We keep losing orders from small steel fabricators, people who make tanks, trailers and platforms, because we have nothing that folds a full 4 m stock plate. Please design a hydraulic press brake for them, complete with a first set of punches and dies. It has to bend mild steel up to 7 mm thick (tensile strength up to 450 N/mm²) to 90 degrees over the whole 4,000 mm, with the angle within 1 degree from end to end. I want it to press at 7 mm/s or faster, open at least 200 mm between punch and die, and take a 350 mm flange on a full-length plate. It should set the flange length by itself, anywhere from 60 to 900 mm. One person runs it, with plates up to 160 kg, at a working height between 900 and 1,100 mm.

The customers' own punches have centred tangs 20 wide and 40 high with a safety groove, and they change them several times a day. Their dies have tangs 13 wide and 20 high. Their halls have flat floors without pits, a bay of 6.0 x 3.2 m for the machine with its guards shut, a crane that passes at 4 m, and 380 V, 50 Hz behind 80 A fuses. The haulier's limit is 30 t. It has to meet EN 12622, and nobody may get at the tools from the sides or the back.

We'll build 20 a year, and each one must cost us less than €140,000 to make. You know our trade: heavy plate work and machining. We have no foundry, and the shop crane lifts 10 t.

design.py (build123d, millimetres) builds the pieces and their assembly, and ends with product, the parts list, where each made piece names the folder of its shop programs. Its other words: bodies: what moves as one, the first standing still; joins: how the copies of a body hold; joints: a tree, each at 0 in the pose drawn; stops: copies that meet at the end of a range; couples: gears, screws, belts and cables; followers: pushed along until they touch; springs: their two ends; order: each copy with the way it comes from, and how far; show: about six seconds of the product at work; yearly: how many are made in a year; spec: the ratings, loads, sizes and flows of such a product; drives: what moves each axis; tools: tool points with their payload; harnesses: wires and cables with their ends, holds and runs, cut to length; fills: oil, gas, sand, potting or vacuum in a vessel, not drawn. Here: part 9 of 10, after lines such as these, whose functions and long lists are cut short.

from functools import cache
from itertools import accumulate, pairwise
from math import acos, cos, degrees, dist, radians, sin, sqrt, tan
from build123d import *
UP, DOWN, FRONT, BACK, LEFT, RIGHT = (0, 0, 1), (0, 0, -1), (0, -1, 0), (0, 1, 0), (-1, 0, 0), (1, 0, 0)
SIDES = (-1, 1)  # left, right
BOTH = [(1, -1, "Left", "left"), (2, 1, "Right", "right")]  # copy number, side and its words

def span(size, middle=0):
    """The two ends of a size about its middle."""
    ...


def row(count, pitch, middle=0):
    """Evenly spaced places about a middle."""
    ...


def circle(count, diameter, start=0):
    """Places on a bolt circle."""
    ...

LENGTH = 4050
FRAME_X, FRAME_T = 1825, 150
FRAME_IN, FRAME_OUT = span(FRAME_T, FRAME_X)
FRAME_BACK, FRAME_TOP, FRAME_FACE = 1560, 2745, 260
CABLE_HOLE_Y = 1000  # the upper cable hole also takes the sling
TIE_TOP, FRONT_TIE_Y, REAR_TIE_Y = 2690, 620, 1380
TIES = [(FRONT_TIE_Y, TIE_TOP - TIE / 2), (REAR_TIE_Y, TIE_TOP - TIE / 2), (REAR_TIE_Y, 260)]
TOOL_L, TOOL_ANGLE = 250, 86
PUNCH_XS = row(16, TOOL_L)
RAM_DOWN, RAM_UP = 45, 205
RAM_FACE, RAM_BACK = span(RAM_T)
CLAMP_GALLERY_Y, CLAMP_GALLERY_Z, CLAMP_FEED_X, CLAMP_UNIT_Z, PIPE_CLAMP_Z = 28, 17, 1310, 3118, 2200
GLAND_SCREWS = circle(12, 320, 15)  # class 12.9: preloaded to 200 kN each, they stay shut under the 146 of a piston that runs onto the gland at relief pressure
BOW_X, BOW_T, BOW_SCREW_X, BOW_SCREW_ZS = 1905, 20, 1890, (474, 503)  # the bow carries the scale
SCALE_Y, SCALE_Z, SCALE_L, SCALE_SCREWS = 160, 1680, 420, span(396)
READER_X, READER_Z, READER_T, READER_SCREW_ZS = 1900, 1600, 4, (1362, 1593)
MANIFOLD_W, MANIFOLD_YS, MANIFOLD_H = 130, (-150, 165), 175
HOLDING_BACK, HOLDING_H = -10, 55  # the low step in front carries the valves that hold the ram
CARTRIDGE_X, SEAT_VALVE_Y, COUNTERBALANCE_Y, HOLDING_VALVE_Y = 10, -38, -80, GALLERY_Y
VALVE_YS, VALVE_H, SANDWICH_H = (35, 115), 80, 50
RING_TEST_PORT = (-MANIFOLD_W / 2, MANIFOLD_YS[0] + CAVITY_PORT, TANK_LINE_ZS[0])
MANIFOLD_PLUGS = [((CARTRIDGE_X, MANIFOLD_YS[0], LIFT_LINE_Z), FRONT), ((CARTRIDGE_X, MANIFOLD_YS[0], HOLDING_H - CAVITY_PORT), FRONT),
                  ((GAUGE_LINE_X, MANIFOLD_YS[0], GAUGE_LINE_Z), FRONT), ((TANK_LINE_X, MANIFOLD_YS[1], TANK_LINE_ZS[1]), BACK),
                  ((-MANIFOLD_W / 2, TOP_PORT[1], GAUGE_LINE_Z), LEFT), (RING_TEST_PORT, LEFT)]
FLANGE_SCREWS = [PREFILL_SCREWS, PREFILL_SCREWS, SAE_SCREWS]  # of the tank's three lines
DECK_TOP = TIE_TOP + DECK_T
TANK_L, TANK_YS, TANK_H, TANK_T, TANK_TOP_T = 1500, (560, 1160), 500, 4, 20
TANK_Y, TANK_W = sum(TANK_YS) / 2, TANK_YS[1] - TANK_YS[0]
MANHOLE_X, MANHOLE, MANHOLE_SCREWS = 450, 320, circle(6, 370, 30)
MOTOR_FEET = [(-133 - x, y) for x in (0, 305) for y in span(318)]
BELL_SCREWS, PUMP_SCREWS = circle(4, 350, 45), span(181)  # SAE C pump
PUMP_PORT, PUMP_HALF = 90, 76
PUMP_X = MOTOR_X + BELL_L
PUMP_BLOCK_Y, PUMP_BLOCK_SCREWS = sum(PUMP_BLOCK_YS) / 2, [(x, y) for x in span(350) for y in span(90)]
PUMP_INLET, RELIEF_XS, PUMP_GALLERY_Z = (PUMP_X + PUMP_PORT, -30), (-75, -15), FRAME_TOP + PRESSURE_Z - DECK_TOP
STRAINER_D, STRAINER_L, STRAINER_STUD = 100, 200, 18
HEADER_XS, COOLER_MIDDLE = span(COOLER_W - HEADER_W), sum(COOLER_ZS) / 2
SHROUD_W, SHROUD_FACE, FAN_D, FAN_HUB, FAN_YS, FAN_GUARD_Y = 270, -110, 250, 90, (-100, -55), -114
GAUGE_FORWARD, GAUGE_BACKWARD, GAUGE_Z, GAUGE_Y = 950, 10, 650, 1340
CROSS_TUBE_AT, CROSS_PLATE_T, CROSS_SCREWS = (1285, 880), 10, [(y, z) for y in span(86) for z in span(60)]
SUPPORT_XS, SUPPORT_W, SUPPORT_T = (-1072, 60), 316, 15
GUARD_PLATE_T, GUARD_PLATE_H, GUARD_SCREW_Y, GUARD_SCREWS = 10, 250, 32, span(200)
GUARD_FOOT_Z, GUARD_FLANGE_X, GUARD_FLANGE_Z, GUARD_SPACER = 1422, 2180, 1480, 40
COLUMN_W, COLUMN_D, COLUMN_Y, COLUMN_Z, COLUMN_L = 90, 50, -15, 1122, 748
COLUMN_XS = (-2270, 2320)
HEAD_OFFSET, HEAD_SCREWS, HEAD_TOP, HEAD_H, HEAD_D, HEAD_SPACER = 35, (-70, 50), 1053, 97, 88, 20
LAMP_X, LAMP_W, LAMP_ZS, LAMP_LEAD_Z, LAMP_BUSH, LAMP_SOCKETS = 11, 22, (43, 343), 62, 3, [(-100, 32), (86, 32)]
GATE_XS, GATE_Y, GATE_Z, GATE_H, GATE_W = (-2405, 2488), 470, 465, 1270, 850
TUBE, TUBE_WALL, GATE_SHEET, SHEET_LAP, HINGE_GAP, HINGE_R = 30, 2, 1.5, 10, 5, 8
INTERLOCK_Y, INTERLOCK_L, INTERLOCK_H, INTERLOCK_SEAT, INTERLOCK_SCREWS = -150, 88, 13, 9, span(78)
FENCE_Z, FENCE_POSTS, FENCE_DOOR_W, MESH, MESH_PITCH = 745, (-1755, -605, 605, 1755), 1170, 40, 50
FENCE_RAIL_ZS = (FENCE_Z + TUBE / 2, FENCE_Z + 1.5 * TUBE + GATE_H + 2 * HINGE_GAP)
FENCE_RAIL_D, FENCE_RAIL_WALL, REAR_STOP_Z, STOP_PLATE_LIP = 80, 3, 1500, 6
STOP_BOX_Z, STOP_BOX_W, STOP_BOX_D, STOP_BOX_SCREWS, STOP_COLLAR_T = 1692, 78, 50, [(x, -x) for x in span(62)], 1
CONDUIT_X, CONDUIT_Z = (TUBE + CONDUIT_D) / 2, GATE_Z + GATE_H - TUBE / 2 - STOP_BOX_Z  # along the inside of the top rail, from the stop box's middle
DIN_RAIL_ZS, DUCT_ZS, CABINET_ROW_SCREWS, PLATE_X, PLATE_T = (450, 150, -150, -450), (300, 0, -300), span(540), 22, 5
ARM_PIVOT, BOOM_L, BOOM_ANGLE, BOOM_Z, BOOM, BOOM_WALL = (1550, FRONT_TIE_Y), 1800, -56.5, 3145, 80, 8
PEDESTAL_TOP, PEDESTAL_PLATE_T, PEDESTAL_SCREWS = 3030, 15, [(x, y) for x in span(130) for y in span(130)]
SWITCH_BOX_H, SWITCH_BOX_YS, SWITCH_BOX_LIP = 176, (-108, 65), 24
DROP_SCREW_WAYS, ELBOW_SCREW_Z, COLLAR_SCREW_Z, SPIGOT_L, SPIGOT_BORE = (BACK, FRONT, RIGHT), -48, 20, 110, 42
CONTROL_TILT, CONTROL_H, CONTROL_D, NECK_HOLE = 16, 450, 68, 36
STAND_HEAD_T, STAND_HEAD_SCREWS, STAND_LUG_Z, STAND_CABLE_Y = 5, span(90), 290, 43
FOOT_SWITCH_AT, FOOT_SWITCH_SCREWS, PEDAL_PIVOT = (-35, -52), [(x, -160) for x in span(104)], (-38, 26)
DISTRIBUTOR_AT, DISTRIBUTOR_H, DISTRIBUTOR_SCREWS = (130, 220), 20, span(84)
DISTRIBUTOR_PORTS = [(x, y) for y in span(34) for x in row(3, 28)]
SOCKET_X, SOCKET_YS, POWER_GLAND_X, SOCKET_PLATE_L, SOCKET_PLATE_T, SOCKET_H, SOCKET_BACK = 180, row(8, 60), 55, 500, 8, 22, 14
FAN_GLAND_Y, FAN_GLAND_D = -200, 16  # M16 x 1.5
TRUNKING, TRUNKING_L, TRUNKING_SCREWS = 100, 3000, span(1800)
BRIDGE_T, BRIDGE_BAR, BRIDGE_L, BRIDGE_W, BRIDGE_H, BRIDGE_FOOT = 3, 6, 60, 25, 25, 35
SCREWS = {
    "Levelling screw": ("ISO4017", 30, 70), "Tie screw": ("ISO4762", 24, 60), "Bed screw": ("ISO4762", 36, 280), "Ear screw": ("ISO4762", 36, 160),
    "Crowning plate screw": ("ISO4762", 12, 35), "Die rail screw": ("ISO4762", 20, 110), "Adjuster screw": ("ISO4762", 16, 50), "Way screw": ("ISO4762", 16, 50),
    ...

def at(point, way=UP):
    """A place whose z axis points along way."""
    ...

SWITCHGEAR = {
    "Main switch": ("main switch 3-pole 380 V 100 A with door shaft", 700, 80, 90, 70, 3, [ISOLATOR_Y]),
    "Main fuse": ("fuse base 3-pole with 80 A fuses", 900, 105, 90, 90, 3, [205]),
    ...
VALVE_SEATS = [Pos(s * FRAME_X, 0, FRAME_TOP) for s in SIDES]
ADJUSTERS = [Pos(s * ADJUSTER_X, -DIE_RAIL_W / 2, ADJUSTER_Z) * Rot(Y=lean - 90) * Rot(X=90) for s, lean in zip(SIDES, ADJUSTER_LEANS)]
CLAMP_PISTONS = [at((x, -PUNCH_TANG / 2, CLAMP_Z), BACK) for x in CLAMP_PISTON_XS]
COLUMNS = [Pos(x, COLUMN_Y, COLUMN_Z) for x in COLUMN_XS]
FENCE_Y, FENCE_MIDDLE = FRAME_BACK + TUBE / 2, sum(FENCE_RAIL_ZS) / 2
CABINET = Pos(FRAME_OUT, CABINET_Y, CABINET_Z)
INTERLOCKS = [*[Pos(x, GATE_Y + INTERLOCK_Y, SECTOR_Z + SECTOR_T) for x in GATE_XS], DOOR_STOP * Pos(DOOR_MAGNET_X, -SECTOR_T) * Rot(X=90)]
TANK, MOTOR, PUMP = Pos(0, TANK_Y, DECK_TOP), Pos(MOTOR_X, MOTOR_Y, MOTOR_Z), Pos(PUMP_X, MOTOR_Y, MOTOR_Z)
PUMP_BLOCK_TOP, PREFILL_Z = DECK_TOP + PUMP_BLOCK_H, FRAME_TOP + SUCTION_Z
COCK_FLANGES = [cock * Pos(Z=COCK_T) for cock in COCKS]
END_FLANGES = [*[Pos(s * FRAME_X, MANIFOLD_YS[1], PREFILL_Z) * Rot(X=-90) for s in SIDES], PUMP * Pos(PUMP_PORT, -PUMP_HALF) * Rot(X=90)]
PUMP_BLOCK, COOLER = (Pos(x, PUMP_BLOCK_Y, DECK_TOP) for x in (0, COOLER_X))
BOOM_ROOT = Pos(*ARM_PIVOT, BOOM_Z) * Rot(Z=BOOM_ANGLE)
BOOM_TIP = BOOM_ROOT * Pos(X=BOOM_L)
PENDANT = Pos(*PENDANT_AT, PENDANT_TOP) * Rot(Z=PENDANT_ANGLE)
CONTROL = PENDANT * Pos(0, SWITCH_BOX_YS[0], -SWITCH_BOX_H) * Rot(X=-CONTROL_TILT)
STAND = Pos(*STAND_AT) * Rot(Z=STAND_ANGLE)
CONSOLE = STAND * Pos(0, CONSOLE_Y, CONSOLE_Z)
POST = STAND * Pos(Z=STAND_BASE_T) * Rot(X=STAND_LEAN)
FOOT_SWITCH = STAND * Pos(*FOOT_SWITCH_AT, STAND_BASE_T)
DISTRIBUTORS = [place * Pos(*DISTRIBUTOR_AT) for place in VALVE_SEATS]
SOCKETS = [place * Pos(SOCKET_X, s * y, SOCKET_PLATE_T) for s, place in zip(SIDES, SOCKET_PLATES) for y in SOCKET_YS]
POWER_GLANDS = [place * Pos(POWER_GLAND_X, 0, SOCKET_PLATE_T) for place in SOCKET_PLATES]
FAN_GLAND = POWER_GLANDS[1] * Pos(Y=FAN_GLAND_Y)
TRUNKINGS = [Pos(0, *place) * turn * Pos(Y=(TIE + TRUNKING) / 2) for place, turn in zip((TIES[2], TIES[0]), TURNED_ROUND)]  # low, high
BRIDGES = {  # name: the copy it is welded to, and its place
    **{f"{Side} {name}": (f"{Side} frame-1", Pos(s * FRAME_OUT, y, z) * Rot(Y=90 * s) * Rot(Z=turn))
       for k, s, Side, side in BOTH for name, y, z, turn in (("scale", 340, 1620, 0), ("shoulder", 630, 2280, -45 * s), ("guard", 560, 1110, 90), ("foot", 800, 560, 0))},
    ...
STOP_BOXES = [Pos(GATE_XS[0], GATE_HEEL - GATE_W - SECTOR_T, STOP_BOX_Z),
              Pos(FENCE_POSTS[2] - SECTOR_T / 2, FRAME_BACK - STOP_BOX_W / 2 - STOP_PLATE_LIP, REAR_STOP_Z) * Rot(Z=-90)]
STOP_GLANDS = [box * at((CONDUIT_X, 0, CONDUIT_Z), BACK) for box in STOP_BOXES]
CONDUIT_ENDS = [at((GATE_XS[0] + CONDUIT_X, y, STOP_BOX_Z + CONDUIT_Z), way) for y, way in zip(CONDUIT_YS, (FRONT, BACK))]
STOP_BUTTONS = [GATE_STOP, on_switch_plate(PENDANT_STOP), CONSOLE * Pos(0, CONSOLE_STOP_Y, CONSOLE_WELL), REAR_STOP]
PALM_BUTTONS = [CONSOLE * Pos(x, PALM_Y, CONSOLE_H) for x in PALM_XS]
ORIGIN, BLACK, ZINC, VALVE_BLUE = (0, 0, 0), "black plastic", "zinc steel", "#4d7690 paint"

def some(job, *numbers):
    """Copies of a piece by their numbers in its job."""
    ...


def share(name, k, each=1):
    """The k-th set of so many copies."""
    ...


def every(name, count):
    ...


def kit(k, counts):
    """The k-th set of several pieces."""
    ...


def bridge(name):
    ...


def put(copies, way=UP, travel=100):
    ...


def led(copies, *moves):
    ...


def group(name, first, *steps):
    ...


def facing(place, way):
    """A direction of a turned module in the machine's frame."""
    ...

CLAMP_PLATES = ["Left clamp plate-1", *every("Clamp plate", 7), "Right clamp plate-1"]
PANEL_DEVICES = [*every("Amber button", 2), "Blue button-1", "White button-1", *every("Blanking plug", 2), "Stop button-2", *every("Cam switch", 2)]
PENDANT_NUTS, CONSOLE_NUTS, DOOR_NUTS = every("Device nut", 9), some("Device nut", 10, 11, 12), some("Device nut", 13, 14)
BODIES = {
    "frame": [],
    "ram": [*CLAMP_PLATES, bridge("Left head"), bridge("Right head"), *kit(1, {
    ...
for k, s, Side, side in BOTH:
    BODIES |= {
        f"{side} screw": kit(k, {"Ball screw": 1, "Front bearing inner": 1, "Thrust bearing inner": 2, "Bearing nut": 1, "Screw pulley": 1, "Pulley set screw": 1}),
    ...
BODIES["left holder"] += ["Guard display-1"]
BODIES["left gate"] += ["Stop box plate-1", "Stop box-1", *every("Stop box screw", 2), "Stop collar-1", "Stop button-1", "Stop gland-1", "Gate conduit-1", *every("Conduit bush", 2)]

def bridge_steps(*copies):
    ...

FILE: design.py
def frame_steps():
    for k, s, Side, side in BOTH:
        yield group(f"{side} frame", f"{Side} frame-1", put(f"Sole-{k}", DOWN), put(f"Cylinder flange-{k}", FRONT), *bridge_steps(f"{Side} frame-1"))
    for n, name in enumerate(("Front tie-1", "Rear tie-1", "Rear tie-2"), 1):
        yield group(f"tie {n}", name, put(f"Tie plate-{2 * n - 1}", LEFT), put(f"Tie plate-{2 * n}", RIGHT), *bridge_steps(name))
    yield group("bed", "Bed front plate-1", put([*every("Bed spacer", 2), *every("Ear spacer", 2)], BACK),
                put("Bed rear plate-1", BACK), put("Table-1"), put("Roller track-1", FRONT), put("Bed skirt-1", FRONT), put(every("Ear screw", 2), FRONT, 220))
    yield group("wedge", "Crowning wedge-1", put("Wedge screw-1", LEFT))
    yield from ({"put": ["@left frame"]}, *[put(f"@tie {n}", RIGHT) for n in (1, 2, 3)], put(share("Tie screw", 1, 12), RIGHT), put("@right frame", RIGHT), put(share("Tie screw", 2, 12), LEFT),
                put("Trunking-1", FRONT, 1400), put(share("Trunking screw", 1, 2), FRONT, 1400), put("Trunking-2", UP, 300), led(share("Trunking screw", 2, 2), (0, 150, 0), (0, 0, 300)),
                put(every("Levelling nut", 4)), put(every("Levelling screw", 4)), put("@bed", FRONT, 400), put(every("Bed screw", 2), FRONT, 350),
                put("@wedge"), put("Die rail-1"), put(every("Die rail spring", 5)), put(every("Die rail screw", 5), UP, 150), put(every("Crowning plate", 2)),
                put([*share("Crowning plate screw", 1, 2), "Crown scale-1"], LEFT), put(share("Crowning plate screw", 2, 2), RIGHT))


def die_steps():
    yield from (put(every("Die stud", 12), FRONT, 250), *[put(die, FRONT, 400) for die in every("Die", 16)], put("Die clamp bar-1", FRONT, 250), put(every("Die nut", 12), FRONT, 150),
                put(every("Adjuster bracket", 2), FRONT), put(every("Adjuster screw", 2), FRONT), put(every("Adjuster spindle", 2), FRONT, 160))
    for k, place in enumerate(ADJUSTERS, 1):
        yield from (put(kit(k, {"Adjuster pin": 1, "Adjuster lever": 1}), facing(place, RIGHT), 60), put(f"Ball knob-{k}", facing(place, RIGHT), 40))


def cylinder_steps():
    yield from (put(every("Way", 2), FRONT), put(every("Way screw", 8), FRONT), put("Grease nipple-5", LEFT), put("Grease nipple-6", RIGHT))
    for k, s, Side, side in BOTH:
        plugs = [put(plug, way) for plug, (point, way) in zip(share("Manifold plug", k, len(MANIFOLD_PLUGS)), MANIFOLD_PLUGS)]
        yield group(f"{side} piston", f"Piston-{k}", {"put": [f"Piston seal-{k}", *share("Piston band", k, 2)], "in_place": "opened"})
        yield group(f"{side} gland", f"Gland-{k}", {"put": kit(k, {"Wiper": 1, "Rod seal": 1, "Rod band": 2, "Gland ring": 1}), "in_place": "opened"})
        yield group(f"{side} manifold", f"Manifold-{k}", *plugs, put(f"Ring relief valve-{k}", FRONT),
                    put(f"Counterbalance valve-{k}", UP, 200), put(kit(k, {"Port ring": 2, "Prefill ring": 1}), DOWN))
        yield group(f"{side} cylinder", f"{Side} cylinder-1", put(share("Cylinder plug", k, 2), FRONT), put(some("Cylinder plug", k + 4, k + 6), (s, 0, 0)), put(f"Cylinder plug-{k + 8}"),
                    put(f"@{side} piston", DOWN, 300), put(f"@{side} gland", DOWN, 600), put(share("Gland screw", k, len(GLAND_SCREWS)), DOWN, 450),
                    put(f"Prefill valve-{k}"), put(f"@{side} manifold", UP, 120), put(kit(k, {"Manifold screw": 4, "Manifold toe screw": 2}), UP, 220),
                    put([f"Seat valve-{k}", f"{Side} holding valve-1", f"Throttle valve-{k}"], UP, 200), put(kit(k, {"Proportional valve": 1, "Valve spool": 1})), put(f"Directional valve-{k}"),
                    put(kit(k, {"Valve screw": 4, "Stack screw": 4, "Holding valve screw": 4}), UP, 270), put(kit(k, {"Proportional solenoid": 1, "Armature": 1}), RIGHT, 200),
                    put(f"Solenoid-{k}", RIGHT, 200), put(kit(k, {"Spool sensor": 1, "Spool cap": 1}), LEFT, 200))
        yield from (put(f"@{side} cylinder", FRONT, 500), *[led(share("Cylinder screw", 2 * k - 2 + n, 3), (0, 170, 0), (230 * way, 0, 0), (0, -900, 0)) for n, way in enumerate(SIDES, 1)])
    yield from (put("Manifold plug-13", LEFT, 40), put("Pressure switch-1", LEFT, 40), put("Pressure gauge-1", FRONT))


def ram_steps():
    """The ram comes in low over the table, and is lifted onto the pistons' studs."""
    yield group("ram", "Ram-1", put("Shoulder plate-1", LEFT, 650), put("Shoulder plate-2", RIGHT, 650),
                {"put": kit(1, {"Shoulder seam": 2, "End seam": 4}), "in_place": "poured"},  # laid molten, pass upon pass
                put(every("Data plate", 4), FRONT), put(every("Thrust pad", 2)),
                put(every("Gib shim", 2), BACK), put(every("Gib", 2), BACK), put(some("Gib liner", 1, 2), BACK), put(some("Gib liner", 5, 6), BACK),
                put(some("Grease nipple", 1, 2)), put(some("Grease nipple", 3, 4), BACK))
    yield led("@ram", (0, 0, -RAM_UP), (0, -700, 0))
    for k, s, Side, side in BOTH:
        outward, inward = (s, 0, 0), (-s, 0, 0)
        yield group(f"{side} keeper", f"Gib keeper-{k}", put(f"Gib liner-{k + 2}", FRONT))
        yield from (put(f"Keeper shim-{k}", BACK), put(f"@{side} keeper", BACK), put(share("Gib screw", k, 3), BACK, 300),
                    *[led(f"{name}-{k}", (0, 0, -drop), (0, -250, 0)) for name, drop in (("Hanger washer", 85), ("Disc spring", 65), ("Ring nut", 55))], put(share("Ring nut screw", k, 4), DOWN, 47))
        for n, way in ((k, FRONT), (k + 2, BACK)):
            yield from (group(f"guide bar {n}", f"Guide bar-{n}", put(f"Guide liner-{n}", (0, -way[1], 0))), put(f"@guide bar {n}", way, 150))
        yield put(share("Guide bar screw", k, 8), inward)
        yield group(f"{side} scale", f"Scale bow-{k}", put(f"Bow foot-{k}", FRONT), put(kit(k, {"Linear scale": 1, "Scale reader": 1}), outward), put(share("Scale screw", k, 2), outward),
                    put(f"Reader link-{k}", inward))
        yield from (put(f"{Side} reader bracket-1", BACK, 50), led(share("Reader bracket screw", k, 2), (0, 120, 0), (s * 300, 0, 0)), put(f"@{side} scale", outward, 200), put(share("Bed face screw", k, 2), FRONT, 140),
                    put(f"Bow steady-{k}"), put(some("Steady screw", k), outward), led(some("Reader screw", k), (-s * 35, 0, 0), (0, 0, -100), (0, 90, 0), (s * 300, 0, 0)))
    yield from (group("clamp bar", "Clamp bar-1", put("Gallery plug-1", LEFT), put("Gallery plug-2", RIGHT), put("Clamp fitting-1")),
                put("@clamp bar", BACK), put(every("Clamp bar screw", 4), BACK), put(every("Clamp spring", 9), FRONT), put(CLAMP_PLATES, FRONT))
    for n in range(1, len(CLAMP_PISTONS) + 1):
        yield group(f"clamp piston {n}", f"Clamp piston-{n}", {"put": kit(n, {"Clamp rod ring": 1, "Clamp piston ring": 1}), "in_place": "opened"})
        yield put(f"@clamp piston {n}", BACK, 150)
    yield from (put("Pipe clamp-1", BACK), put(some("Pipe clamp screw", 1), BACK), put("Clamp pipe-1", UP, 2100), group("clamp unit", "Clamp unit-1", put("Clamp fitting-2", DOWN, 200)),
                put("@clamp unit"), put(every("Clamp unit screw", 2), BACK, 160), put(every("Safety key", 41), FRONT), put(every("Key screw", 41), FRONT),
                *[put(f"Punch-{n}", LEFT, PUNCH_XS[n - 1] + LENGTH / 2 + TOOL_L) for n in range(16, 0, -1)])


def gauge_steps():
    for k, s, Side, side in BOTH:
        inward = (-s, 0, 0)
        yield from (put(f"Gauge rail-{k}", inward), put(share("Rail screw", k, 15), inward), put(share("Gauge block", k, 2), BACK, 400),
                    group(f"{side} gauge carriage", f"{Side} carriage-1", put(f"Beam shelf-{k}")), put(f"@{side} gauge carriage", inward), put(share("Carriage screw", k, 8), inward))
        yield {"group": f"{side} ball screw", "steps": [
            {"put": kit(k, {"Ball screw": 1, "Ball nut": 1})}, put(f"Nut housing-{k}", FRONT, 1200), put(share("Ball nut screw", k, 6), BACK, 300),
            put(kit(k, {"Front bearing inner": 1, "Front bearing outer": 1}), FRONT), put(f"Front bearing block-{k}", FRONT), put(f"Rear bearing block-{k}", BACK, 150),
            *[put(kit(n, {"Thrust bearing inner": 1, "Thrust bearing outer": 1}), BACK, 150) for n in (2 * k - 1, 2 * k)], put(f"Bearing nut-{k}", BACK), put(f"Bearing cap-{k}", BACK),
            put(share("Bearing cap screw", k, 3), BACK), put(f"Buffer-{k}", BACK), put(f"Buffer-{k + 2}", FRONT, 30)]}
        yield from (put(f"@{side} ball screw", inward, 200), put(kit(k, {"Bearing block screw": 4, "Nut housing screw": 4}), inward, 180))
    yield group("gauge beam", "Gauge beam-1", put("Finger saddle-1", LEFT, 1000), put("Finger saddle-2", RIGHT, 1000), put(every("Finger carrier", 2), FRONT), put(every("Finger spindle", 2), UP, 200),
                put(every("Spindle pin", 2), RIGHT), put(every("Gauge finger", 2)), put(every("Finger pin", 2), RIGHT), put(every("Finger lever", 2), BACK))
    yield from (put("@gauge beam", BACK, 600), put(every("Beam screw", 8), DOWN, 50), group("cross tube", "Cross tube-1", put("Cross plate-1", LEFT), put("Cross plate-2", RIGHT)),
                put("@cross tube", BACK, 600), put(every("Cross shim", 2), BACK, 600),
                *[led(some("Cross tube screw", 4 * k - 3 + n), (-s * 300, 0, 0), (0, y, 0), (0, 0, 400)) for k, s, Side, side in BOTH for n, (y, z) in enumerate(CROSS_SCREWS)],
                group("gauge drive", "Drive channel-1", put("Channel end-1", LEFT), put("Channel end-2", RIGHT), put("Rear apron-1", DOWN), put(["Servo-1", "Servo shaft-1"], FRONT),
                      put(every("Servo screw", 4), FRONT, 160), put("Motor pulley-1", BACK), put("Pulley set screw-3", UP, 15), put(every("Belt idler", 2), BACK), put(every("Idler nut", 2), FRONT)),
                put("@gauge drive", BACK, 200), put(every("Channel screw", 4), BACK), put(every("Screw pulley", 2), BACK), put(every("Pulley set screw", 2), UP, 35),
                {"put": every("Belt", 2), "in_place": "wound"},  # endless: laid over the pulleys while the idlers are slack
                put(every("Belt cover", 2), BACK), put(every("Belt cover screw", 4), DOWN, 20))


def flange_screw_steps(k):
    """The screws at both ends of one of the tank's lines."""
    return [led(screw, facing(place, (0, 0, SCREWS[job][2] + 9)), facing(place, (x / 2, 0, 0)), (0, 0, 700))
            for job, place in (("Cock screw", COCK_FLANGES[k - 1]), ("Flange screw", END_FLANGES[k - 1])) for screw, (x, y) in zip(share(job, k, 4), FLANGE_SCREWS[k - 1])]


def power_pack_steps():
    yield group("tank", "Tank shell-1", put("Tank baffle-1", UP, 520), put("Tank end-1", LEFT), put("Tank end-2", RIGHT), put("Tank port-1", LEFT), put("Tank port-2", RIGHT),
                put(["Suction port-1", "Drain boss-1"], BACK), put("Tank top-1"), put("Deck-1", DOWN), put(every("Pipe stand", 2), FRONT, 300), *bridge_steps("Deck-1"))
    yield {"group": "pump set", "steps": [{"put": ["Pump motor-1", "Pump motor shaft-1"]}, put("Pump coupling-1", RIGHT), put("Bell housing-1", RIGHT, 250),
                                          *[led(f"Bell screw-{n}", (-40, 0, 0), (0, y, z)) for n, (y, z) in enumerate(BELL_SCREWS, 1)],
                                          put(["Pump-1", "Pump shaft-1"], RIGHT), put(every("Pump screw", 2), RIGHT, 220)]}
    yield {"group": "cooler", "steps": [{"put": ["Oil cooler-1", "Cooler fan-1"]}, put("Main fitting-4", RIGHT), put("Main fitting-5"), put("Cooler pipe-1", RIGHT)]}
    yield group("return line", "Return filter-1", put("Main fitting-6", LEFT), put("Return pipe-1", LEFT))
    yield group("power pack", "@tank", put(["Drain cock-1", "Level gauge-1"], BACK), led("Suction strainer-1", (0, (STRAINER_L - TANK_W) / 2, 0), (MANHOLE_X - PUMP_X - PUMP_PORT, 0, 0), (0, 0, TANK_H)),
                *[led(nut, (0, -TANK_W / 2, 0), (0, 0, TANK_H)) for nut in every("Level gauge nut", 2)], put(["Tank gasket-1", "Breather-1"]), put("Tank cover-1"), put(every("Manhole screw", 6)),
                put("@pump set", UP, 600), *[led(f"Motor screw-{n}", (0, 0, 47), (0, y * 0.4, 0), (0, 0, 600)) for n, (x, y) in enumerate(MOTOR_FEET, 1)],
                put("Compensator-1", UP, 400), led("Suction cock-1", (0, 0, 100), (0, 20, 0), (0, 0, 400)), *flange_screw_steps(3),
                put("Pump block-1", FRONT, 200), put(every("Pump block screw", 4), UP, 250), put(["Relief valve-1", "Pressure valve-1", "Check valve-1"]), put(some("Main fitting", 1, 2)),
                put("Main fitting-3", LEFT), put("Gallery plug-3", RIGHT), put(some("Pipe fitting", 3, 4), BACK, 40), put("Pressure filter-1", FRONT),
                put("@cooler", LEFT, 600), put(every("Cooler screw", 4), UP, 450))
    yield from (put("@power pack", UP, 800), put(every("Deck screw", 8)))
    for k, s, Side, side in BOTH:
        yield group(f"{side} prefill pipe", f"Prefill pipe-{k}", put(f"Pipe flange-{k}", (-s, 0, 0)), put(f"Pipe flange-{k + 2}", FRONT), put(f"Flange ring-{k}", (-s, 0, 0)), put(f"Flange ring-{k + 2}", FRONT))
        yield from (led(f"@{side} prefill pipe", (0, 25, 0), (0, 0, 700)), led(f"Prefill cock-{k}", (0, 0, 120), (20 * s, 0, 0), (0, 0, 600)), *flange_screw_steps(k))
    yield from (put(every("Pipe fitting", 2), BACK, 40), led(every("Oil pipe", 2), (0, 25, 0), (0, 0, 700)),
                *[led(f"Pipe jaw-{2 * k - 1}", (50 * s, 0, 0), (0, 0, -30), (0, -70, 0), (0, 0, 600)) for k, s, Side, side in BOTH], put(some("Pipe jaw", 2, 4)),
                put(some("Pipe clamp screw", 2, 3, 4, 5)), put("Pump pipe-1"), put("@return line", UP, 320), put(some("Manhole screw", 7, 8)))


def support_steps():
    yield group("front rail", "Front rail-1", put(every("Rail post", 17), BACK), put(every("Front rail screw", 17), BACK))
    yield from (put("@front rail", FRONT, 300), put(every("Post screw", 34), FRONT, 200))
    for k, s, Side, side in BOTH:
        yield group(f"{side} support arm", f"Support upright-{k}", put(f"Arm seat-{k}"), put(f"Support brace-{k}", RIGHT), put(f"Support arm-{k}"), put(share("Arm screw", k, 3), DOWN, 30),
                    put(f"Arm strip-{k}"), put(share("Arm strip screw", k, 3)))
        for n in (2 * k - 1, 2 * k):
            yield group(f"support shaft {n}", f"Support shaft-{n}", put(f"Slide block-{2 * n - 1}", DOWN, 220), put(f"Slide block-{2 * n}", UP, 220), put(f"Shaft holder-{2 * n - 1}", DOWN), put(f"Shaft holder-{2 * n}"))
        yield group(f"{side} lock jaw", f"Lock jaw-{k}", put(f"Lock lining-{k + 2}", BACK))
        yield group(f"{side} support", f"Support back plate-{k}", put(kit(k, {"Rail bush": 2, "Roller block": 1}), BACK), put(kit(k, {"Rail bush screw": 4, "Roller block screw": 2}), FRONT),
                    put(f"Track roller-{k}", DOWN, 200), put(f"Lock block-{k}", FRONT), put(share("Lock block screw", k, 2), BACK, 150), put(f"Lock lining-{k}", FRONT),
                    *[put(f"@support shaft {n}", FRONT) for n in (2 * k - 1, 2 * k)], put(share("Shaft holder screw", k, 8), FRONT), put(kit(k, {"Gas spring rod": 1, "Gas spring tube": 1}), FRONT),
                    put(f"Support slide plate-{k}", FRONT), put(share("Slide block screw", k, 8), FRONT), put(f"@{side} lock jaw", FRONT), put(f"Height lever-{k}", FRONT))
        yield from (put(f"@{side} support", (s, 0, 0), LENGTH / 2 + SUPPORT_W - s * SUPPORT_XS[k - 1]), put(f"Rail lever-{k}", FRONT, 160), put(f"@{side} support arm", FRONT, 300),
                    put(share("Upright screw", k, 4), FRONT), put(f"Rail stop-{k}", (s, 0, 0)), put(some("Rail stop screw", k), (s, 0, 0)))


def stop_box_steps(k):
    return [put(copies, facing(STOP_BOXES[k - 1], FRONT)) for copies in (f"@stop box {k}", share("Stop box screw", k, 2), f"Stop collar-{3 * k - 2}", f"Stop button-{3 * k - 2}")]


def guard_steps():
    for k, s, Side, side in BOTH:
        outward, inward = (s, 0, 0), (-s, 0, 0)
        adapter = [put(every("Guard spacer", 2), RIGHT), put("Guard adapter-1", RIGHT)] if s > 0 else []
        yield group(f"{side} guard head", f"Head rocker-{k}", put(kit(k, {"Head spacer": 2, "Jack screw": 2}), DOWN), put(["Guard transmitter-1"] if s > 0 else ["Guard receiver-1", "Guard display-1"], DOWN),
                    put(share("Head screw", k, 2)), put(some("Yaw screw", 2 * k - 1), FRONT), put(some("Yaw screw", 2 * k), BACK))
        yield group(f"{side} guard arm", f"Guard arm-{k}", put(f"Guard plate-{k}", inward), put(f"Guard plate-{k + 2}", outward), *bridge_steps(f"Guard plate-{k + 2}"))
        yield from (put(f"@{side} guard arm", outward), put(share("Guard foot screw", k, 2), outward, 40), *adapter, put(f"{Side} holder guide-1", outward), put(every(f"{Side} guide screw", 2), inward, 85),
                    put(f"Holder column-{k}", DOWN, 550), put(share("Column stop screw", k, 2), inward, 20), put(f"Holder lever-{k}", FRONT), put(f"Head mount-{k}", DOWN),
                    put(share("Mount screw", k, 2), outward), put(f"@{side} guard head", DOWN), put(some("Pivot screw", k), FRONT),
                    put(f"Holder cover-{k}", FRONT), put(share("Cover screw", k, 6), FRONT), put(kit(k, {"Holder scale": 1, "Mute lamp": 1}), FRONT),
                    put(f"{Side} scale pointer-1", FRONT), put(some("Pointer screw", k), FRONT))
        yield group(f"{side} gate leaf", f"Gate stile-{k + 2}", put(share("Gate rail", k, 2), FRONT), put(f"Gate stile-{k + 4}", FRONT), put(f"{Side} gate sheet-1", outward),
                    *[put("Gate conduit-1", inward), put(["Stop box plate-1", "Conduit bush-1"], FRONT), put("Conduit bush-2", BACK)] * (s < 0), put(f"Interlock magnet-{k}", DOWN))
        yield group(f"{side} gate", f"Gate post-{k}", put(every(f"{Side} panel rail", 2), inward), put(f"Gate stile-{k}", inward), put(share("Gate lug", k, 2), inward), put(f"{Side} panel sheet-1", BACK),
                    put(f"Gate sector-{k}", DOWN), put(some("Gate stop pin", k, k + 2), DOWN), *bridge_steps(*every(f"{Side} panel rail", 2)), put(f"Interlock-{k}"), put(share("Interlock screw", k, 2)),
                    put(kit(k, {"Hinge fixed": 2, "Hinge moving": 2}), outward), put(f"@{side} gate leaf", FRONT, 300), put(kit(k, {"Plunger body": 1, "Plunger pin": 1}), DOWN))
        yield from (put(f"@{side} gate", outward, 600), put(share("Gate lug screw", k, 4), outward))
    yield group("rear door", "Gate stile-8", put(every("Door rail", 2), LEFT), put("Gate stile-7", LEFT), put("Fence sheet-2", BACK), put("Interlock magnet-3", FRONT))
    yield from (group(f"stop box {k}", f"Stop box-{k}", put(f"Stop gland-{k}", facing(place, BACK))) for k, place in enumerate(STOP_BOXES, 1))
    yield group("fence", "Fence rail-1", put(every("Fence post", 4)), put("Fence rail-2"), *bridge_steps("Fence rail-2"), put(some("Fence sheet", 1, 3), BACK),
                put(["Door stop-1", "Stop box plate-2"], FRONT), put("@rear door", BACK),
                put(kit(3, {"Hinge fixed": 2, "Hinge moving": 2}), BACK), put(["Interlock-3", "Door magnet-1"], FRONT), put(share("Interlock screw", 3, 2), FRONT), *stop_box_steps(2))
    yield from (put("@fence", BACK), put(every("Fence screw", 4), BACK), *stop_box_steps(1))


def control_steps():
    yield group("cabinet", "Cabinet shell-1", put("Earth stud-1", FRONT), put("Cabinet cap-1", DOWN), put("Cabinet cap-2"), put("Socket plate-1", DOWN), put("Roof plate-1"),
                put([*share("Socket", 1, 8), "Mains gland-1"], DOWN), put([*share("Socket", 2, 8), "Motor gland-1", "Fan gland-1"]))
    yield group("mounting plate", "Mounting plate-1", put([*every("DIN rail", 4), "Upper duct-1", "Middle duct-1", "Lower duct-1"], RIGHT), put(every("Row screw", 14), RIGHT),
                put([copy for name, gear in SWITCHGEAR.items() for copy in every(name, len(gear[6]))], RIGHT))
    yield group("cabinet door", "Cabinet door-1", put("Earth stud-2", LEFT), put("Earth nut-2", LEFT), put(["Lock barrel-1", "Lock cam-1"], RIGHT), put("Isolator-1", RIGHT), put(DOOR_NUTS, LEFT),
                put("Lock tongue-1", LEFT), put(every("Tongue screw", 1), LEFT))
    yield from (put("@cabinet", RIGHT), put(every("Plate spacer", 4), RIGHT, 400), put("@mounting plate", RIGHT, 400), put(every("Cabinet screw", 4), RIGHT, 450),
                put(every("Duct lid", 3), RIGHT, 300), put("Earth nut-1", FRONT), put(every("Filter fan", 2), BACK), led("@cabinet door", (0, 16, 0), (100, 0, 0)),
                put(kit(4, {"Hinge fixed": 2, "Hinge moving": 2}), BACK),  # their leaves are welded on before the cabinet is coated
                {"put": ["Door seal-1"], "in_place": "wound"})  # stuck on from the roll
    yield group("pedestal", "Pedestal-1", put("Pedestal foot-1", DOWN), put("Pedestal head-1"))
    yield from (put("@pedestal", UP, 400), *[led(some("Pedestal screw", n), (0, 0, 100), (x, 0, 0), (0, 0, 400)) for n, (x, y) in enumerate(PEDESTAL_SCREWS, 1)],
                put(["Swivel base-1", "Swivel head-1"]), put(some("Pedestal screw", 5, 6, 8), UP, 200), led(some("Pedestal screw", 7), (0, 0, 35), (150, 0, 0), (0, 0, 200)),
                put("Boom-1", facing(BOOM_ROOT, RIGHT)), put("Boom elbow-1", facing(BOOM_ROOT, RIGHT)), put("Drop tube-1", DOWN), put(["Coupling collar-1", "Coupling flange-1"], DOWN),
                *[put(share("Boom screw", n, 2), facing(BOOM_ROOT, way), 40) for n, way in enumerate((BACK, *DROP_SCREW_WAYS), 1)], put("Elbow cap-1"))
    left, right, front = (facing(PENDANT, way) for way in (LEFT, RIGHT, FRONT))
    yield group("control housing", "Control housing-1", put("Control cheek-1", left), put("Control cheek-2", right))
    yield group("switch box", "Switch box-1", put("Switch box floor-1", DOWN), put("Switch box side-1", left), put("Switch box side-2", right), put("@control housing", DOWN),
                put("Pendant handle-1", facing(CONTROL, DOWN)), put(every("Handle screw", 2), facing(CONTROL, UP), 40))
    yield from (put("@switch box", DOWN), put(every("Coupling screw", 4), DOWN, 40),
                group("switch plate", "Switch plate-1", put("Stop collar-2", front), put(PANEL_DEVICES, front), put(PENDANT_NUTS, facing(PENDANT, BACK))),
                put("@switch plate", front), put(every("Switch plate screw", 6), front),
                put(["Control panel-1", "Screen-1"], facing(CONTROL, FRONT)), put(every("Control screw", 4), facing(CONTROL, FRONT)))
    left, right, front = (facing(STAND, way) for way in (LEFT, RIGHT, FRONT))
    yield {"group": "foot switch", "steps": [{"put": ["Foot switch-1", "Foot switch hood-1", "Pedal-1"]}, put(every("Hood screw", 2), DOWN)]}
    yield group("console cover", "Console cover-1", put("Stop collar-3"), put("Stop button-3"), led(every("Palm button", 2), (0, 0, 45), facing(STAND, (0, -200, 0))), put(CONSOLE_NUTS, DOWN))
    yield group("stand", "Stand base-1", put("Stand post-1"), put("Stand head-1"), put("Stand lug-1", facing(POST, BACK)), put("Spiral gland-1", facing(POST, DOWN), 30),
                put("Grommet-1", facing(POST, FRONT), 30), put("Console base-1"), put(["Console terminal-1", "Cable bush-1"]), put("Earth screw-1"), put([*every("Stand head screw", 2), "Console gland-1"], DOWN, 20),
                put("@foot switch", front, 300), led(every("Foot switch screw", 2), (0, 0, 15), facing(STAND, (0, -200, 0))))
    yield from (put(every("Distributor", 2), UP, 400), put(every("Distributor screw", 4), UP, 400), put("@stand", FRONT, 700), put("@console cover"), put(every("Console screw", 4), DOWN),
                put("Console rail-1", front, 200), put(share("Console rail screw", 1, 2), left), put(share("Console rail screw", 2, 2), right), put(every("Tube cap", 2), facing(STAND, BACK), 30))


# Wiring. Each socket is labelled, and its insert is turned to a keying of its own.

PLUG_LENGTHS = {"M8": 32, "M12": 40, "M23": 64, "D-sub": 34, "ferrule": 5}
SENSOR_PINS = (1, 3, 4, 5)  # plus, minus, signal and earth on M8 and M12 plugs, IEC 60947-5-2


def spot(place, point):
    return [round(c, 1) for c in (place * Pos(*point)).position]


def wire_end(copy, by, place, point, out, along_row=None, **more):
    return {"on": copy, "by": by, "at": spot(place, point), "out": list(facing(place, out)), **({"row": list(facing(place, along_row))} if along_row else {}), **more}


def gripped(gland, place):
    return {"by": gland, "at": spot(place, (0, 0, 15)), "along": list(facing(place, UP))}


def tied(copy, point, along):
    return {"tie": copy, "at": list(point), "along": list(along)}


def bridged(name, angle, diameter):
    """Tied along a bridge's bar, at an angle round it from its top."""
    place = BRIDGES[name][1] * Pos(Z=BRIDGE_H) * Rot(X=angle)
    return tied(bridge(name), spot(place, (0, 0, (BRIDGE_BAR + diameter + 1) / 2)), facing(place, RIGHT))

def to_socket(n, pins, start="outside"):
    """The way to a cabinet socket (1 to 8 in its floor, 9 to 16 in its roof): from outside the right frame, inside it, the trunking, or beyond the left frame."""
    level, lane = divmod(n - 1, len(SOCKET_YS))
    u, v = circle(len(SOCKET_YS), 60)[lane]
    _, y, z = TRUNKINGS[level].position
    holes = [[(s * FRAME_X + x, CABLE_HOLE_Y + u, z + v) for x in span(FRAME_T + 80)] for s in SIDES]
    sweep_out = [(FRAME_IN - 120, CABLE_HOLE_Y + u - 30, z + v)] * level  # the upper trunking lies well in front of its hole
    way = [*holes[0], *[(x, y - row(len(SOCKET_YS), 20)[lane], z - TRUNKING / 2 + 12) for x in row(11, TRUNKING_L / 10 + 4)], *sweep_out, *holes[1]]
    return [*way[{"beyond": 0, "trunking": 2, "inside": -2, "outside": len(way)}[start]:], spot(SOCKETS[n - 1], (0, 0, 220)),
            wire_end(f"Socket-{n}", f"M23 {pins}", SOCKETS[n - 1], (0, 0, SOCKET_H), UP, keyed=f"key and label X{n}", fitted_in_place=True)]


def cores(amps, name, *jobs, pins=None):
    """The cores in turn; at the far end on the pins given."""
    ends = [(str(n), str(pins[n - 1] if pins else n)) for n in range(1, len(jobs) + 1)]
    return [["PE", *end, "green-yellow", 0] if job == "PE" else [f"{name} {job}", *end, "black", amps] for end, job in zip(ends, jobs)]


def free_end(place):
    """Where the free length starts, behind a plug or at a hold."""
    return [p + PLUG_LENGTHS.get(place.get("by", "").partition(" ")[0], 0) * o for p, o in zip(place["at"], place.get("out", ORIGIN))]


def line(name, kind, wires, start, *way):
    """One cable from start, by points and holds, to the last of way; each free length is that of its points."""
    holds, run, length, last = {}, ["a", 0], 1, free_end(start)
    for place in way:
        point = free_end(place) if isinstance(place, dict) else [round(c) for c in place]
        run[length] += round(dist(last, point))
        last = point
        if not isinstance(place, dict):
            run.append(point)
        elif place is not way[-1]:
            run += [f"h{len(holds) + 1}", 0]
            holds[run[-2]], length = place, len(run) - 1
    return {"name": name, "ends": {"a": start, "b": way[-1]}, "holds": holds, "runs": [[*run, "b"]], "cables": [{"kind": kind, "from": "a", "to": "b", "cores": wires}]}


def valve_lines(k, s, Side):
    seat, distributor = VALVE_SEATS[k - 1], DISTRIBUTORS[k - 1]
    round_the_back = [(-110, -55, 70), (-100, 40, 50), (-90, 160, 130), (-55, 205, 185), (10, 208, 195), (85, 205, 145)]
    leads = [  # in the order of the ports: copy, its cable's outlet and way, amps, points
        ("holding valve", f"{Side} holding valve-1", (70 * s, HOLDING_VALVE_Y - 32 * s, HOLDING_H + 23), (s, 0, 0), 1.3,
         [(115, -135, 70), (115, -40, 40), (95, 80, 70), (98, 165, 120)] if s > 0 else round_the_back),
        ("seat valve", f"Seat valve-{k}", (CARTRIDGE_X + 60, SEAT_VALVE_Y, HOLDING_H + 108), RIGHT, 0.9, [(122, -25, 155), (140, 40, 125), (135, 160, 135)]),
        ("proportional valve", f"Proportional solenoid-{k}", (147, VALVE_YS[0], MANIFOLD_H + 94), RIGHT, 2.1, [(195, 60, 255), (210, 130, 190), (170, 195, 115)]),
        ("spool sensor", f"Spool sensor-{k}", (-155, VALVE_YS[0], MANIFOLD_H + 16), DOWN, 0.1, [(-155, 55, 120), (-140, 140, 100), (-90, 240, 170), (0, 255, 215), (85, 245, 165)]),
        ("pressure switch", "Pressure switch-1", (-105, RING_TEST_PORT[1] + 45, 90), BACK, 0.1, [*round_the_back[1:-1], (110, 228, 160)]),
        ("pilot valve", f"Solenoid-{k}", (147, VALVE_YS[1], MANIFOLD_H + SANDWICH_H + 94), RIGHT, 2.1, [(200, 140, 300), (215, 200, 220), (170, 237, 120)]),
    ]
    jobs = []
    for port, (name, copy, outlet, out, amps, points) in enumerate(leads):
        if s > 0 or name != "pressure switch":
            jobs += [f"{name} {job}" for job in ("+", "-", "signal")]
            yield line(f"{Side} {name}", "4x0.5 cable", cores(amps, Side, *jobs[-3:], "PE", pins=SENSOR_PINS), wire_end(copy, "lead", seat, outlet, out), *[spot(seat, p) for p in points],
                       wire_end(f"Distributor-{k}", "M12 5", distributor, (*DISTRIBUTOR_PORTS[port], DISTRIBUTOR_H), UP, keyed=f"label Y{k}.{port + 1}"))
    x = distributor.position.X
    way = [(x + 20, 750, 2600), *to_socket(10, 19)] if s > 0 else [(x + 10, 700, 2715), (x + 70, 790, 2640), *to_socket(11, 19, "trunking")]
    yield line(f"{Side} valves", "19x0.75 cable", cores(2.1, Side, *jobs, "PE"), wire_end(f"Distributor-{k}", "lead", distributor, (0, 30, DISTRIBUTOR_H / 2), BACK), (x, 420, 2748), *way)


def side_lines(k, s, Side):
    """Scale, guard head, mute lamp and gate switch; the first two hang in loops that follow the ram."""
    x, start = s * (BOW_X + BOW_T + 9), "outside" if s > 0 else "beyond"
    yield line(f"{Side} scale", "8x0.25 screened robot cable", cores(0.1, f"{Side} scale", "5V", "0V", "A", "/A", "B", "/B", "R", "/R"),
               wire_end(f"Scale reader-{k}", "lead", Pos(x, SCALE_Y, READER_Z), (0, -36, -40), DOWN), (x, 135, 1380), (x, 230, 1270), (x, 330, 1380), bridged(f"{Side} scale", 0, 7),
               (x, 380, 1980), bridged(f"{Side} shoulder", 0, 7), (s * 1995, 840, 2510), *to_socket(9 if s > 0 else 12, 12, start))
    head, plate_x = Pos(COLUMN_XS[k - 1] + HEAD_OFFSET, COLUMN_Y, HEAD_TOP), s * (GUARD_FLANGE_X + GUARD_PLATE_T / 2)
    yield line(f"{Side} guard", "8x0.5 screened robot cable", cores(0.3, f"{Side} guard", "24V", "0V", "A", "B", "mute", "test", "ready", "PE"),
               wire_end(BODIES[f"{Side.lower()} holder"][0], "M12 8", head, (0, HEAD_D / 2, -HEAD_H / 2), BACK), spot(head, (0, 190, 20)), spot(head, (0, 260, 400)),
               spot(head, (-s * 20, 220, 680)), (plate_x + s * 15, 100, 1700), bridged(f"{Side} head", 0, 9),
               (plate_x, 90, 1270), (s * 2110, 130, 1150), (s * 2010, 230, 1060), (s * 1935, 370, 1100), bridged(f"{Side} guard", 0, 9), (s * 1935, 690, 1050), (s * 1935, 730, 760),
               bridged(f"{Side} foot", 70, 9), (s * 1990, 820, 380), *to_socket(2 if s > 0 else 4, 12, start))
    column, (u, v) = COLUMNS[k - 1], LAMP_SOCKETS[k - 1]
    yield {"after": f"Mute lamp-{k}"} | line(f"{Side} mute lamp", "2x0.25 cable", cores(0.1, f"{Side} mute lamp", "+", "-", pins=SENSOR_PINS), wire_end(f"Mute lamp-{k}", "lead", column, (s * LAMP_X, COLUMN_D / 2 + LAMP_BUSH, LAMP_LEAD_Z), BACK),
               spot(column, (s * LAMP_X, 45, LAMP_LEAD_Z)), spot(column, (s * 45, 75, LAMP_LEAD_Z)), spot(head, (u, 50, 115)), wire_end(BODIES[f"{Side.lower()} holder"][0], "M8 3", head, (u, v, 0), UP))
    switch = INTERLOCKS[k - 1]
    yield line(f"{Side} gate", "4x0.5 cable", cores(0.1, f"{Side} gate", 11, 12, 21, 22), wire_end(f"Interlock-{k}", "lead", switch, (-s * INTERLOCK_L / 2, 0, INTERLOCK_H / 2), (-s, 0, 0)),
               spot(switch, (-s * 125, 25, 5)), spot(switch, (-s * 170, 115, -5)),
               bridged(f"{Side} gate", 90, 6), (s * 2030, 540, 420), (s * 2030, 850, 330), *to_socket(3 if s > 0 else 5, 6, start))


def drive_lines():
    rail = CABINET * Pos(X=POWER_GLAND_X)
    yield line("Mains", "4x25 cable", cores(70, "Mains", "L1", "L2", "L3", "PE"), wire_end("Mains terminal-1", "ferrule", rail, (0, 0, DIN_RAIL_ZS[3] - 37.5), DOWN, BACK, pitch=16),
               gripped("Mains gland-1", POWER_GLANDS[0]), (2000, 1180, 250), (2040, 1350, 40), {"by": "open", "at": [2040, FRAME_BACK, 15], "out": list(FRONT)})
    yield line("Pump motor", "7x10 cable", cores(33, "Motor", "U1", "V1", "W1", "U2", "V2", "W2", "PE"), wire_end("Pump motor-1", "lead", MOTOR, (-120, 65, 235), RIGHT),
               (100, 1500, 3110), (400, 1430, 2830), bridged("Motor", 0, 22), bridged("Motor 1", 0, 22), bridged("Motor 2", 0, 22), (FRAME_IN, 1360, 2775), (1950, 1240, 2740), spot(POWER_GLANDS[1], (0, 0, 300)),
               gripped("Motor gland-1", POWER_GLANDS[1]), wire_end("Motor terminal-1", "ferrule", rail, (0, 0, DIN_RAIL_ZS[0] + 35), UP, BACK, pitch=12))
    for n, y, pins, name, kind, wires in ((7, -120, 12, "Servo encoder", "8x0.25 screened cable", cores(0.1, "Encoder", "5V", "0V", "data", "/data", "clock", "/clock")),
                                          (8, -80, 6, "Servo power", "4x1.5 screened cable", cores(4.5, "Servo", "U", "V", "PE", "W"))):  # the third contact of an M23 power plug is its earth
        yield line(name, kind, wires, wire_end("Servo-1", f"M23 {pins}", Pos(0, FRAME_BACK, GAUGE_Z), (0, y, 60), UP), (50, FRAME_BACK + y, 860), (170, FRAME_BACK + y, 820),
                   (280, FRAME_BACK + y - 50, 480), *[bridged(f"Servo {k}", -3 * (y + 100), 8) for k in (1, 2)], (1500, 1150, 400), *to_socket(n, pins, "inside"))
    yield line("Pressure valve", "3x0.75 cable", cores(0.9, "Pressure valve", "+", "-", "PE"), wire_end("Pressure valve-1", "lead", Pos(RELIEF_XS[1], PUMP_BLOCK_Y, PUMP_BLOCK_TOP), (60, 0, 108), RIGHT),
               (130, 385, 3020), (280, 400, 2900), (420, 400, DECK_TOP + 45), bridged("Deck", 0, 6), (1000, 450, DECK_TOP + 20), bridged("Tie", 0, 6), (1290, 800, 2700), *to_socket(13, 6, "inside"))
    yield line("Cooler fan", "3x0.75 cable", [[net, *core[1:]] for net, core in zip(("Pump run", "N", "PE"), cores(0.5, "Fan", "L", "N", "PE"))],
               wire_end("Oil cooler-1", "lead", COOLER, (35, FAN_GUARD_Y - 15, COOLER_MIDDLE), RIGHT), (-470, 215, 2890), (-395, 290, DECK_TOP + 25), (-340, 420, DECK_TOP + 10), bridged("Cooler", 0, 6),
               (330, 450, DECK_TOP + 7), bridged("Deck", -90, 6), (990, 465, DECK_TOP + 20), bridged("Tie", -90, 6), (1270, 820, 2700), *[(x, CABLE_HOLE_Y, TIES[0][1]) for x in span(FRAME_T + 80, FRAME_X)],
               (1985, 985, 2500), spot(FAN_GLAND, (0, 0, 150)), gripped("Fan gland-1", FAN_GLAND),
               wire_end("Fan terminal-1", "ferrule", rail, (0, FAN_GLAND_Y, DIN_RAIL_ZS[0] + 35), UP, BACK, pitch=6))
    yield line("Clamp unit", "7x1 robot cable", cores(1.2, "Clamp", "U", "V", "W", "valve +", "valve -", "pressure", "PE"),
               wire_end("Clamp unit-1", "lead", Pos(CLAMP_FEED_X, RAM_BACK, CLAMP_UNIT_Z), (65, 120, 70), BACK), (1360, 280, 3110), (1300, 250, 2500), (1270, 340, 2330), (1250, 455, 2420),
               bridged("Clamp", 0, 9), (1255, 490, 2710), (1330, 780, 2715), *to_socket(14, 9, "inside"))


def control_lines():
    top, pedestal = GATE_Z + GATE_H, Pos(*ARM_PIVOT, TIE_TOP + PEDESTAL_PLATE_T)
    yield line("Gate stop", "4x0.5 cable", cores(0.1, "Gate stop", 11, 12, 21, 22), wire_end("Stop box-1", "lead", STOP_GLANDS[0], (0, 0, -20), UP), gripped("Stop gland-1", STOP_GLANDS[0]),
               *[spot(place, ORIGIN) for place in CONDUIT_ENDS], (GATE_XS[0] + CONDUIT_X, GATE_Y - 10, top + 40), (GATE_XS[0] + 30, GATE_Y + 40, top + 130),
               (GATE_XS[0] + 120, GATE_Y + 50, top + 110), bridged("Stop", -90, 6), (-2000, 560, top + 10), (-1950, 770, 1540), bridged("Stop drop", 0, 6), bridged("Left foot", -70, 6), *to_socket(6, 6, "beyond"))
    # the rear door's switch plugs into the rear stop box, where its contacts are in series with the button's
    post, rail_ties = FENCE_POSTS[2], [bridged(f"Fence {k}", 0, 6) for k in range(1, 7)]
    yield line("Rear door", "4x0.5 cable", cores(0.1, "Rear door", 11, 12, 21, 22), wire_end("Interlock-3", "lead", INTERLOCKS[2], (INTERLOCK_L / 2, 0, INTERLOCK_H / 2), RIGHT),
               *rail_ties[:3], (post - 80, FRAME_BACK - 35, FENCE_RAIL_ZS[1] - 10), (post - 10, FRAME_BACK - 20, FENCE_RAIL_ZS[1] - 75),
               *[tied("Fence post-3", (post, FRAME_BACK - 3.5, REAR_STOP_Z + z), DOWN) for z in (400, 260)],
               wire_end("Stop box-2", "M12 4", STOP_BOXES[1], (0, -12, STOP_BOX_W / 2), UP))
    yield line("Rear stop", "4x0.5 cable", cores(0.1, "Rear stop", 11, 12, 21, 22), wire_end("Stop box-2", "lead", STOP_GLANDS[1], (0, 0, -20), UP), gripped("Stop gland-2", STOP_GLANDS[1]),
               (post + 90, FRAME_BACK - 55, REAR_STOP_Z + 100), *[tied("Fence post-3", (post + TUBE / 2 + 3.5, FENCE_Y, REAR_STOP_Z + z), UP) for z in (280, 420)],
               (post + 30, FRAME_BACK - 10, FENCE_RAIL_ZS[1] - 70), (post + 100, FRAME_BACK - 30, FENCE_RAIL_ZS[1] - 10), *rail_ties[3:],
               (1650, 1400, 2150), (1620, 1080, 2480), *to_socket(15, 6, "inside"))
    yield line("Pendant", "19x0.34 robot cable", cores(0.5, "Pendant", "24V", "0V", "TX+", "TX-", "RX+", "RX-", *[f"stop {n}" for n in (11, 12, 21, 22)], *[f"switch {n}" for n in range(1, 9)], "PE"),
               wire_end("Control panel-1", "lead", CONTROL, (0, 30, -40), UP), spot(PENDANT, (0, SWITCH_BOX_YS[0] + CONTROL_D / 2, -SWITCH_BOX_H)), spot(PENDANT, (0, -10, -20)),
               spot(BOOM_TIP, (8, 0, -80)), spot(BOOM_TIP, (-60, 0, 12)), spot(BOOM_ROOT, (70, 0, 10)), spot(BOOM_ROOT, (-5, 0, -50)), spot(pedestal, (0, -10, 290)), spot(pedestal, (0, 70, 230)),
               (1800, 1000, 2790), (2040, 1250, 2700), *to_socket(16, 19))
    floor = [(1490, -930), (1600, -935), (1640, -735), (1580, -520), (1600, -390), (1700, -325), (1860, -310), (2120, -330), (2320, -240), (2380, -120), (2330, 10), (2250, 60),
             (2190, -10), (2120, -95), (2045, -30), (2040, 180), (2120, 380), (2140, 700)]
    devices = {"Left palm": (wire_end("Palm button-1", "screw", PALM_BUTTONS[0], (10, 0, -30), RIGHT, UP, pitch=4), 190),
               "Right palm": (wire_end("Palm button-2", "screw", PALM_BUTTONS[1], (-10, 0, -30), LEFT, UP, pitch=4), 190),
               "Stand stop": (wire_end("Stop button-3", "screw", STOP_BUTTONS[2], (-10, 0, -30), LEFT, UP, pitch=4), 110),
               "Pedal": (wire_end("Console terminal-1", "screw", CONSOLE, (85, -25, 32), BACK, RIGHT, pitch=5), 130)}
    contacts = {name: cores(0.1, name, 11, 12, *{"Pedal": (23, "PE"), "Stand stop": (21, 22)}.get(name, (23, 24))) for name in devices}
    stand = line("Stand", "18x1 cable", [[net, str(n), str(n), *rest] for n, (net, _, _, *rest) in enumerate(sum(contacts.values(), []), 1)],
                 {"by": "strip", "at": spot(CONSOLE, (0, STAND_CABLE_Y, 10)), "along": list(UP), "body": "stand"}, gripped("Console gland-1", CONSOLE * at((0, STAND_CABLE_Y, 0), DOWN)),
                 gripped("Spiral gland-1", POST * at((0, STAND_CABLE_Y, STAND_LUG_Z), DOWN)), spot(POST, (0, STAND_CABLE_Y, 90)), *[(x, y, 18) for x, y in floor], *to_socket(1, 19))
    stand["ends"] |= {name: end for name, (end, length) in devices.items()}
    stand["runs"] += [["a", length, name] for name, (end, length) in devices.items()]
    stand["wires"] = [[net, f"a.{4 * k + int(pin)}", f"{name}.{pin}", f"1 mm2 {colour}", amps] for k, name in enumerate(devices) for net, pin, _, colour, amps in contacts[name]]
    yield stand | {"after": "@stand"}
    yield {"after": "@stand"} | line("Pedal", "4x0.75 cable", contacts["Pedal"], wire_end("Foot switch-1", "lead", FOOT_SWITCH, (-FOOT_SWITCH_AT[0], 8, 32), BACK), spot(POST, (0, -5, 45)), spot(POST, (0, 5, 100)),
               spot(CONSOLE, (0, 0, 12)), spot(CONSOLE, (25, -25, 40)), wire_end("Console terminal-1", "screw", CONSOLE, (75, -40, 38), LEFT, BACK, pitch=5))


OUTSIDE_LINES = [*drive_lines(), *control_lines(), *[harness for k, s, Side, side in BOTH for harness in (*valve_lines(k, s, Side), *side_lines(k, s, Side))]]

# Wiring inside the cabinet and the pendant

SOCKET_NETS = {h["ends"]["b"]["on"]: [core[0] for core in h["cables"][0]["cores"]] for h in OUTSIDE_LINES if h["ends"]["b"].get("on", "").startswith("Socket")}


def phases(name):
    return [f"{name} L{n}" for n in (1, 2, 3)]


def socket_pins(n, *pins):
    return f"Socket-{n}", [SOCKET_NETS[f"Socket-{n}"][pin - 1] for pin in pins]


def power_circuit():
    """Each link: wire or cable, amps, the two sockets or rows of terminals, and the nets between them."""
    main, delta, star = every("Contactor", 3)
    starts, finishes = [[f"Motor {end}" for end in ends.split()] for ends in ("U1 V1 W1", "W2 U2 V2")]
    yield "25 mm2 black", 70, "Mains terminal-1 top", "Main switch-1 top", phases("Mains")
    yield "25 mm2 black", 58, "Main fuse-1 top", f"{main} top", phases("Fused")
    yield "16 mm2 black", 33, f"{main} top", f"{delta} top", phases("Fused")
    yield "16 mm2 black", 33, f"{main} foot", "Overload relay-1 top", phases("Main")
    yield "16 mm2 black", 33, "Overload relay-1 foot", "Motor terminal-1 foot", starts
    yield "16 mm2 black", 33, f"{delta} foot", "Motor terminal-1 foot", finishes
    yield "10 mm2 black", 19, f"{delta} foot", f"{star} foot", finishes
    yield "10 mm2 black", 8, "Main fuse-1 top", "Clamp breaker-1 foot", phases("Fused")
    yield "10 mm2 black", 6, "Clamp breaker-1 foot", "Breaker-1 foot", phases("Fused")
    yield "1.5 cable", 1.2, "Clamp breaker-1 top", *socket_pins(14, 1, 2, 3)
    yield "1.5 mm2 black", 6, "Breaker-1 top", "Servo drive-1 top", phases("Control")
    yield "1.5 mm2 black", 3, "Servo drive-1 top", "Power supply-1 top", phases("Control")
    yield "1.5 mm2 black", 1.7, "Power supply-1 top", "Control transformer-1 top", phases("Control")[:2]
    # the earth terminals clamp their rails, and so bond plate, cabinet and frame
    yield "16 mm2 green-yellow", 0, "Mains terminal-1 top", "Motor terminal-1 foot", ["PE"]
    yield "2.5 mm2 green-yellow", 0, "Mains terminal-1 top", "Terminal strip-1 top", ["PE"]
    for end in ("Servo drive-1 top", "Power supply-1 top", "Control transformer-1 top", "Fan terminal-1 foot", *some("Socket", 1, 2, 4, 10, 11, 13, 14, 16)):
        yield "1.5 mm2 green-yellow", 0, "Terminal strip-1 top", end, ["PE"]
    # 220 V: the starter, behind the stop relay, the control's pump contact and the overload contact; and the fans
    transformer, timer, wire = "Control transformer-1 top", "Star-delta timer-1 foot", "1 mm2 red"
    starter = [transformer, "Safety relay-1 top", "Axis module-1 top", "Overload relay-1 foot", timer]
    for (a, b), net in zip(pairwise(starter), ("220V", "Pump safe", "Pump on", "Pump run")):
        yield wire, 1, a, b, [net]
    for contactor, net in ((main, "Pump run"), (delta, "Delta"), (star, "Star")):
        yield wire, 0.7, timer, f"{contactor} foot", [net]
    for a, b in pairwise([transformer, timer, f"{star} foot", f"{delta} foot", f"{main} foot"]):
        yield wire, 1, a, b, ["N"]
    yield wire, 0.5, f"{main} foot", "Fan terminal-1 foot", ["Pump run", "N"]
    for a, b in pairwise([transformer, "Filter fan-2", "Filter fan-1"]):
        yield wire, 0.2, a, b, ["220V", "N"]
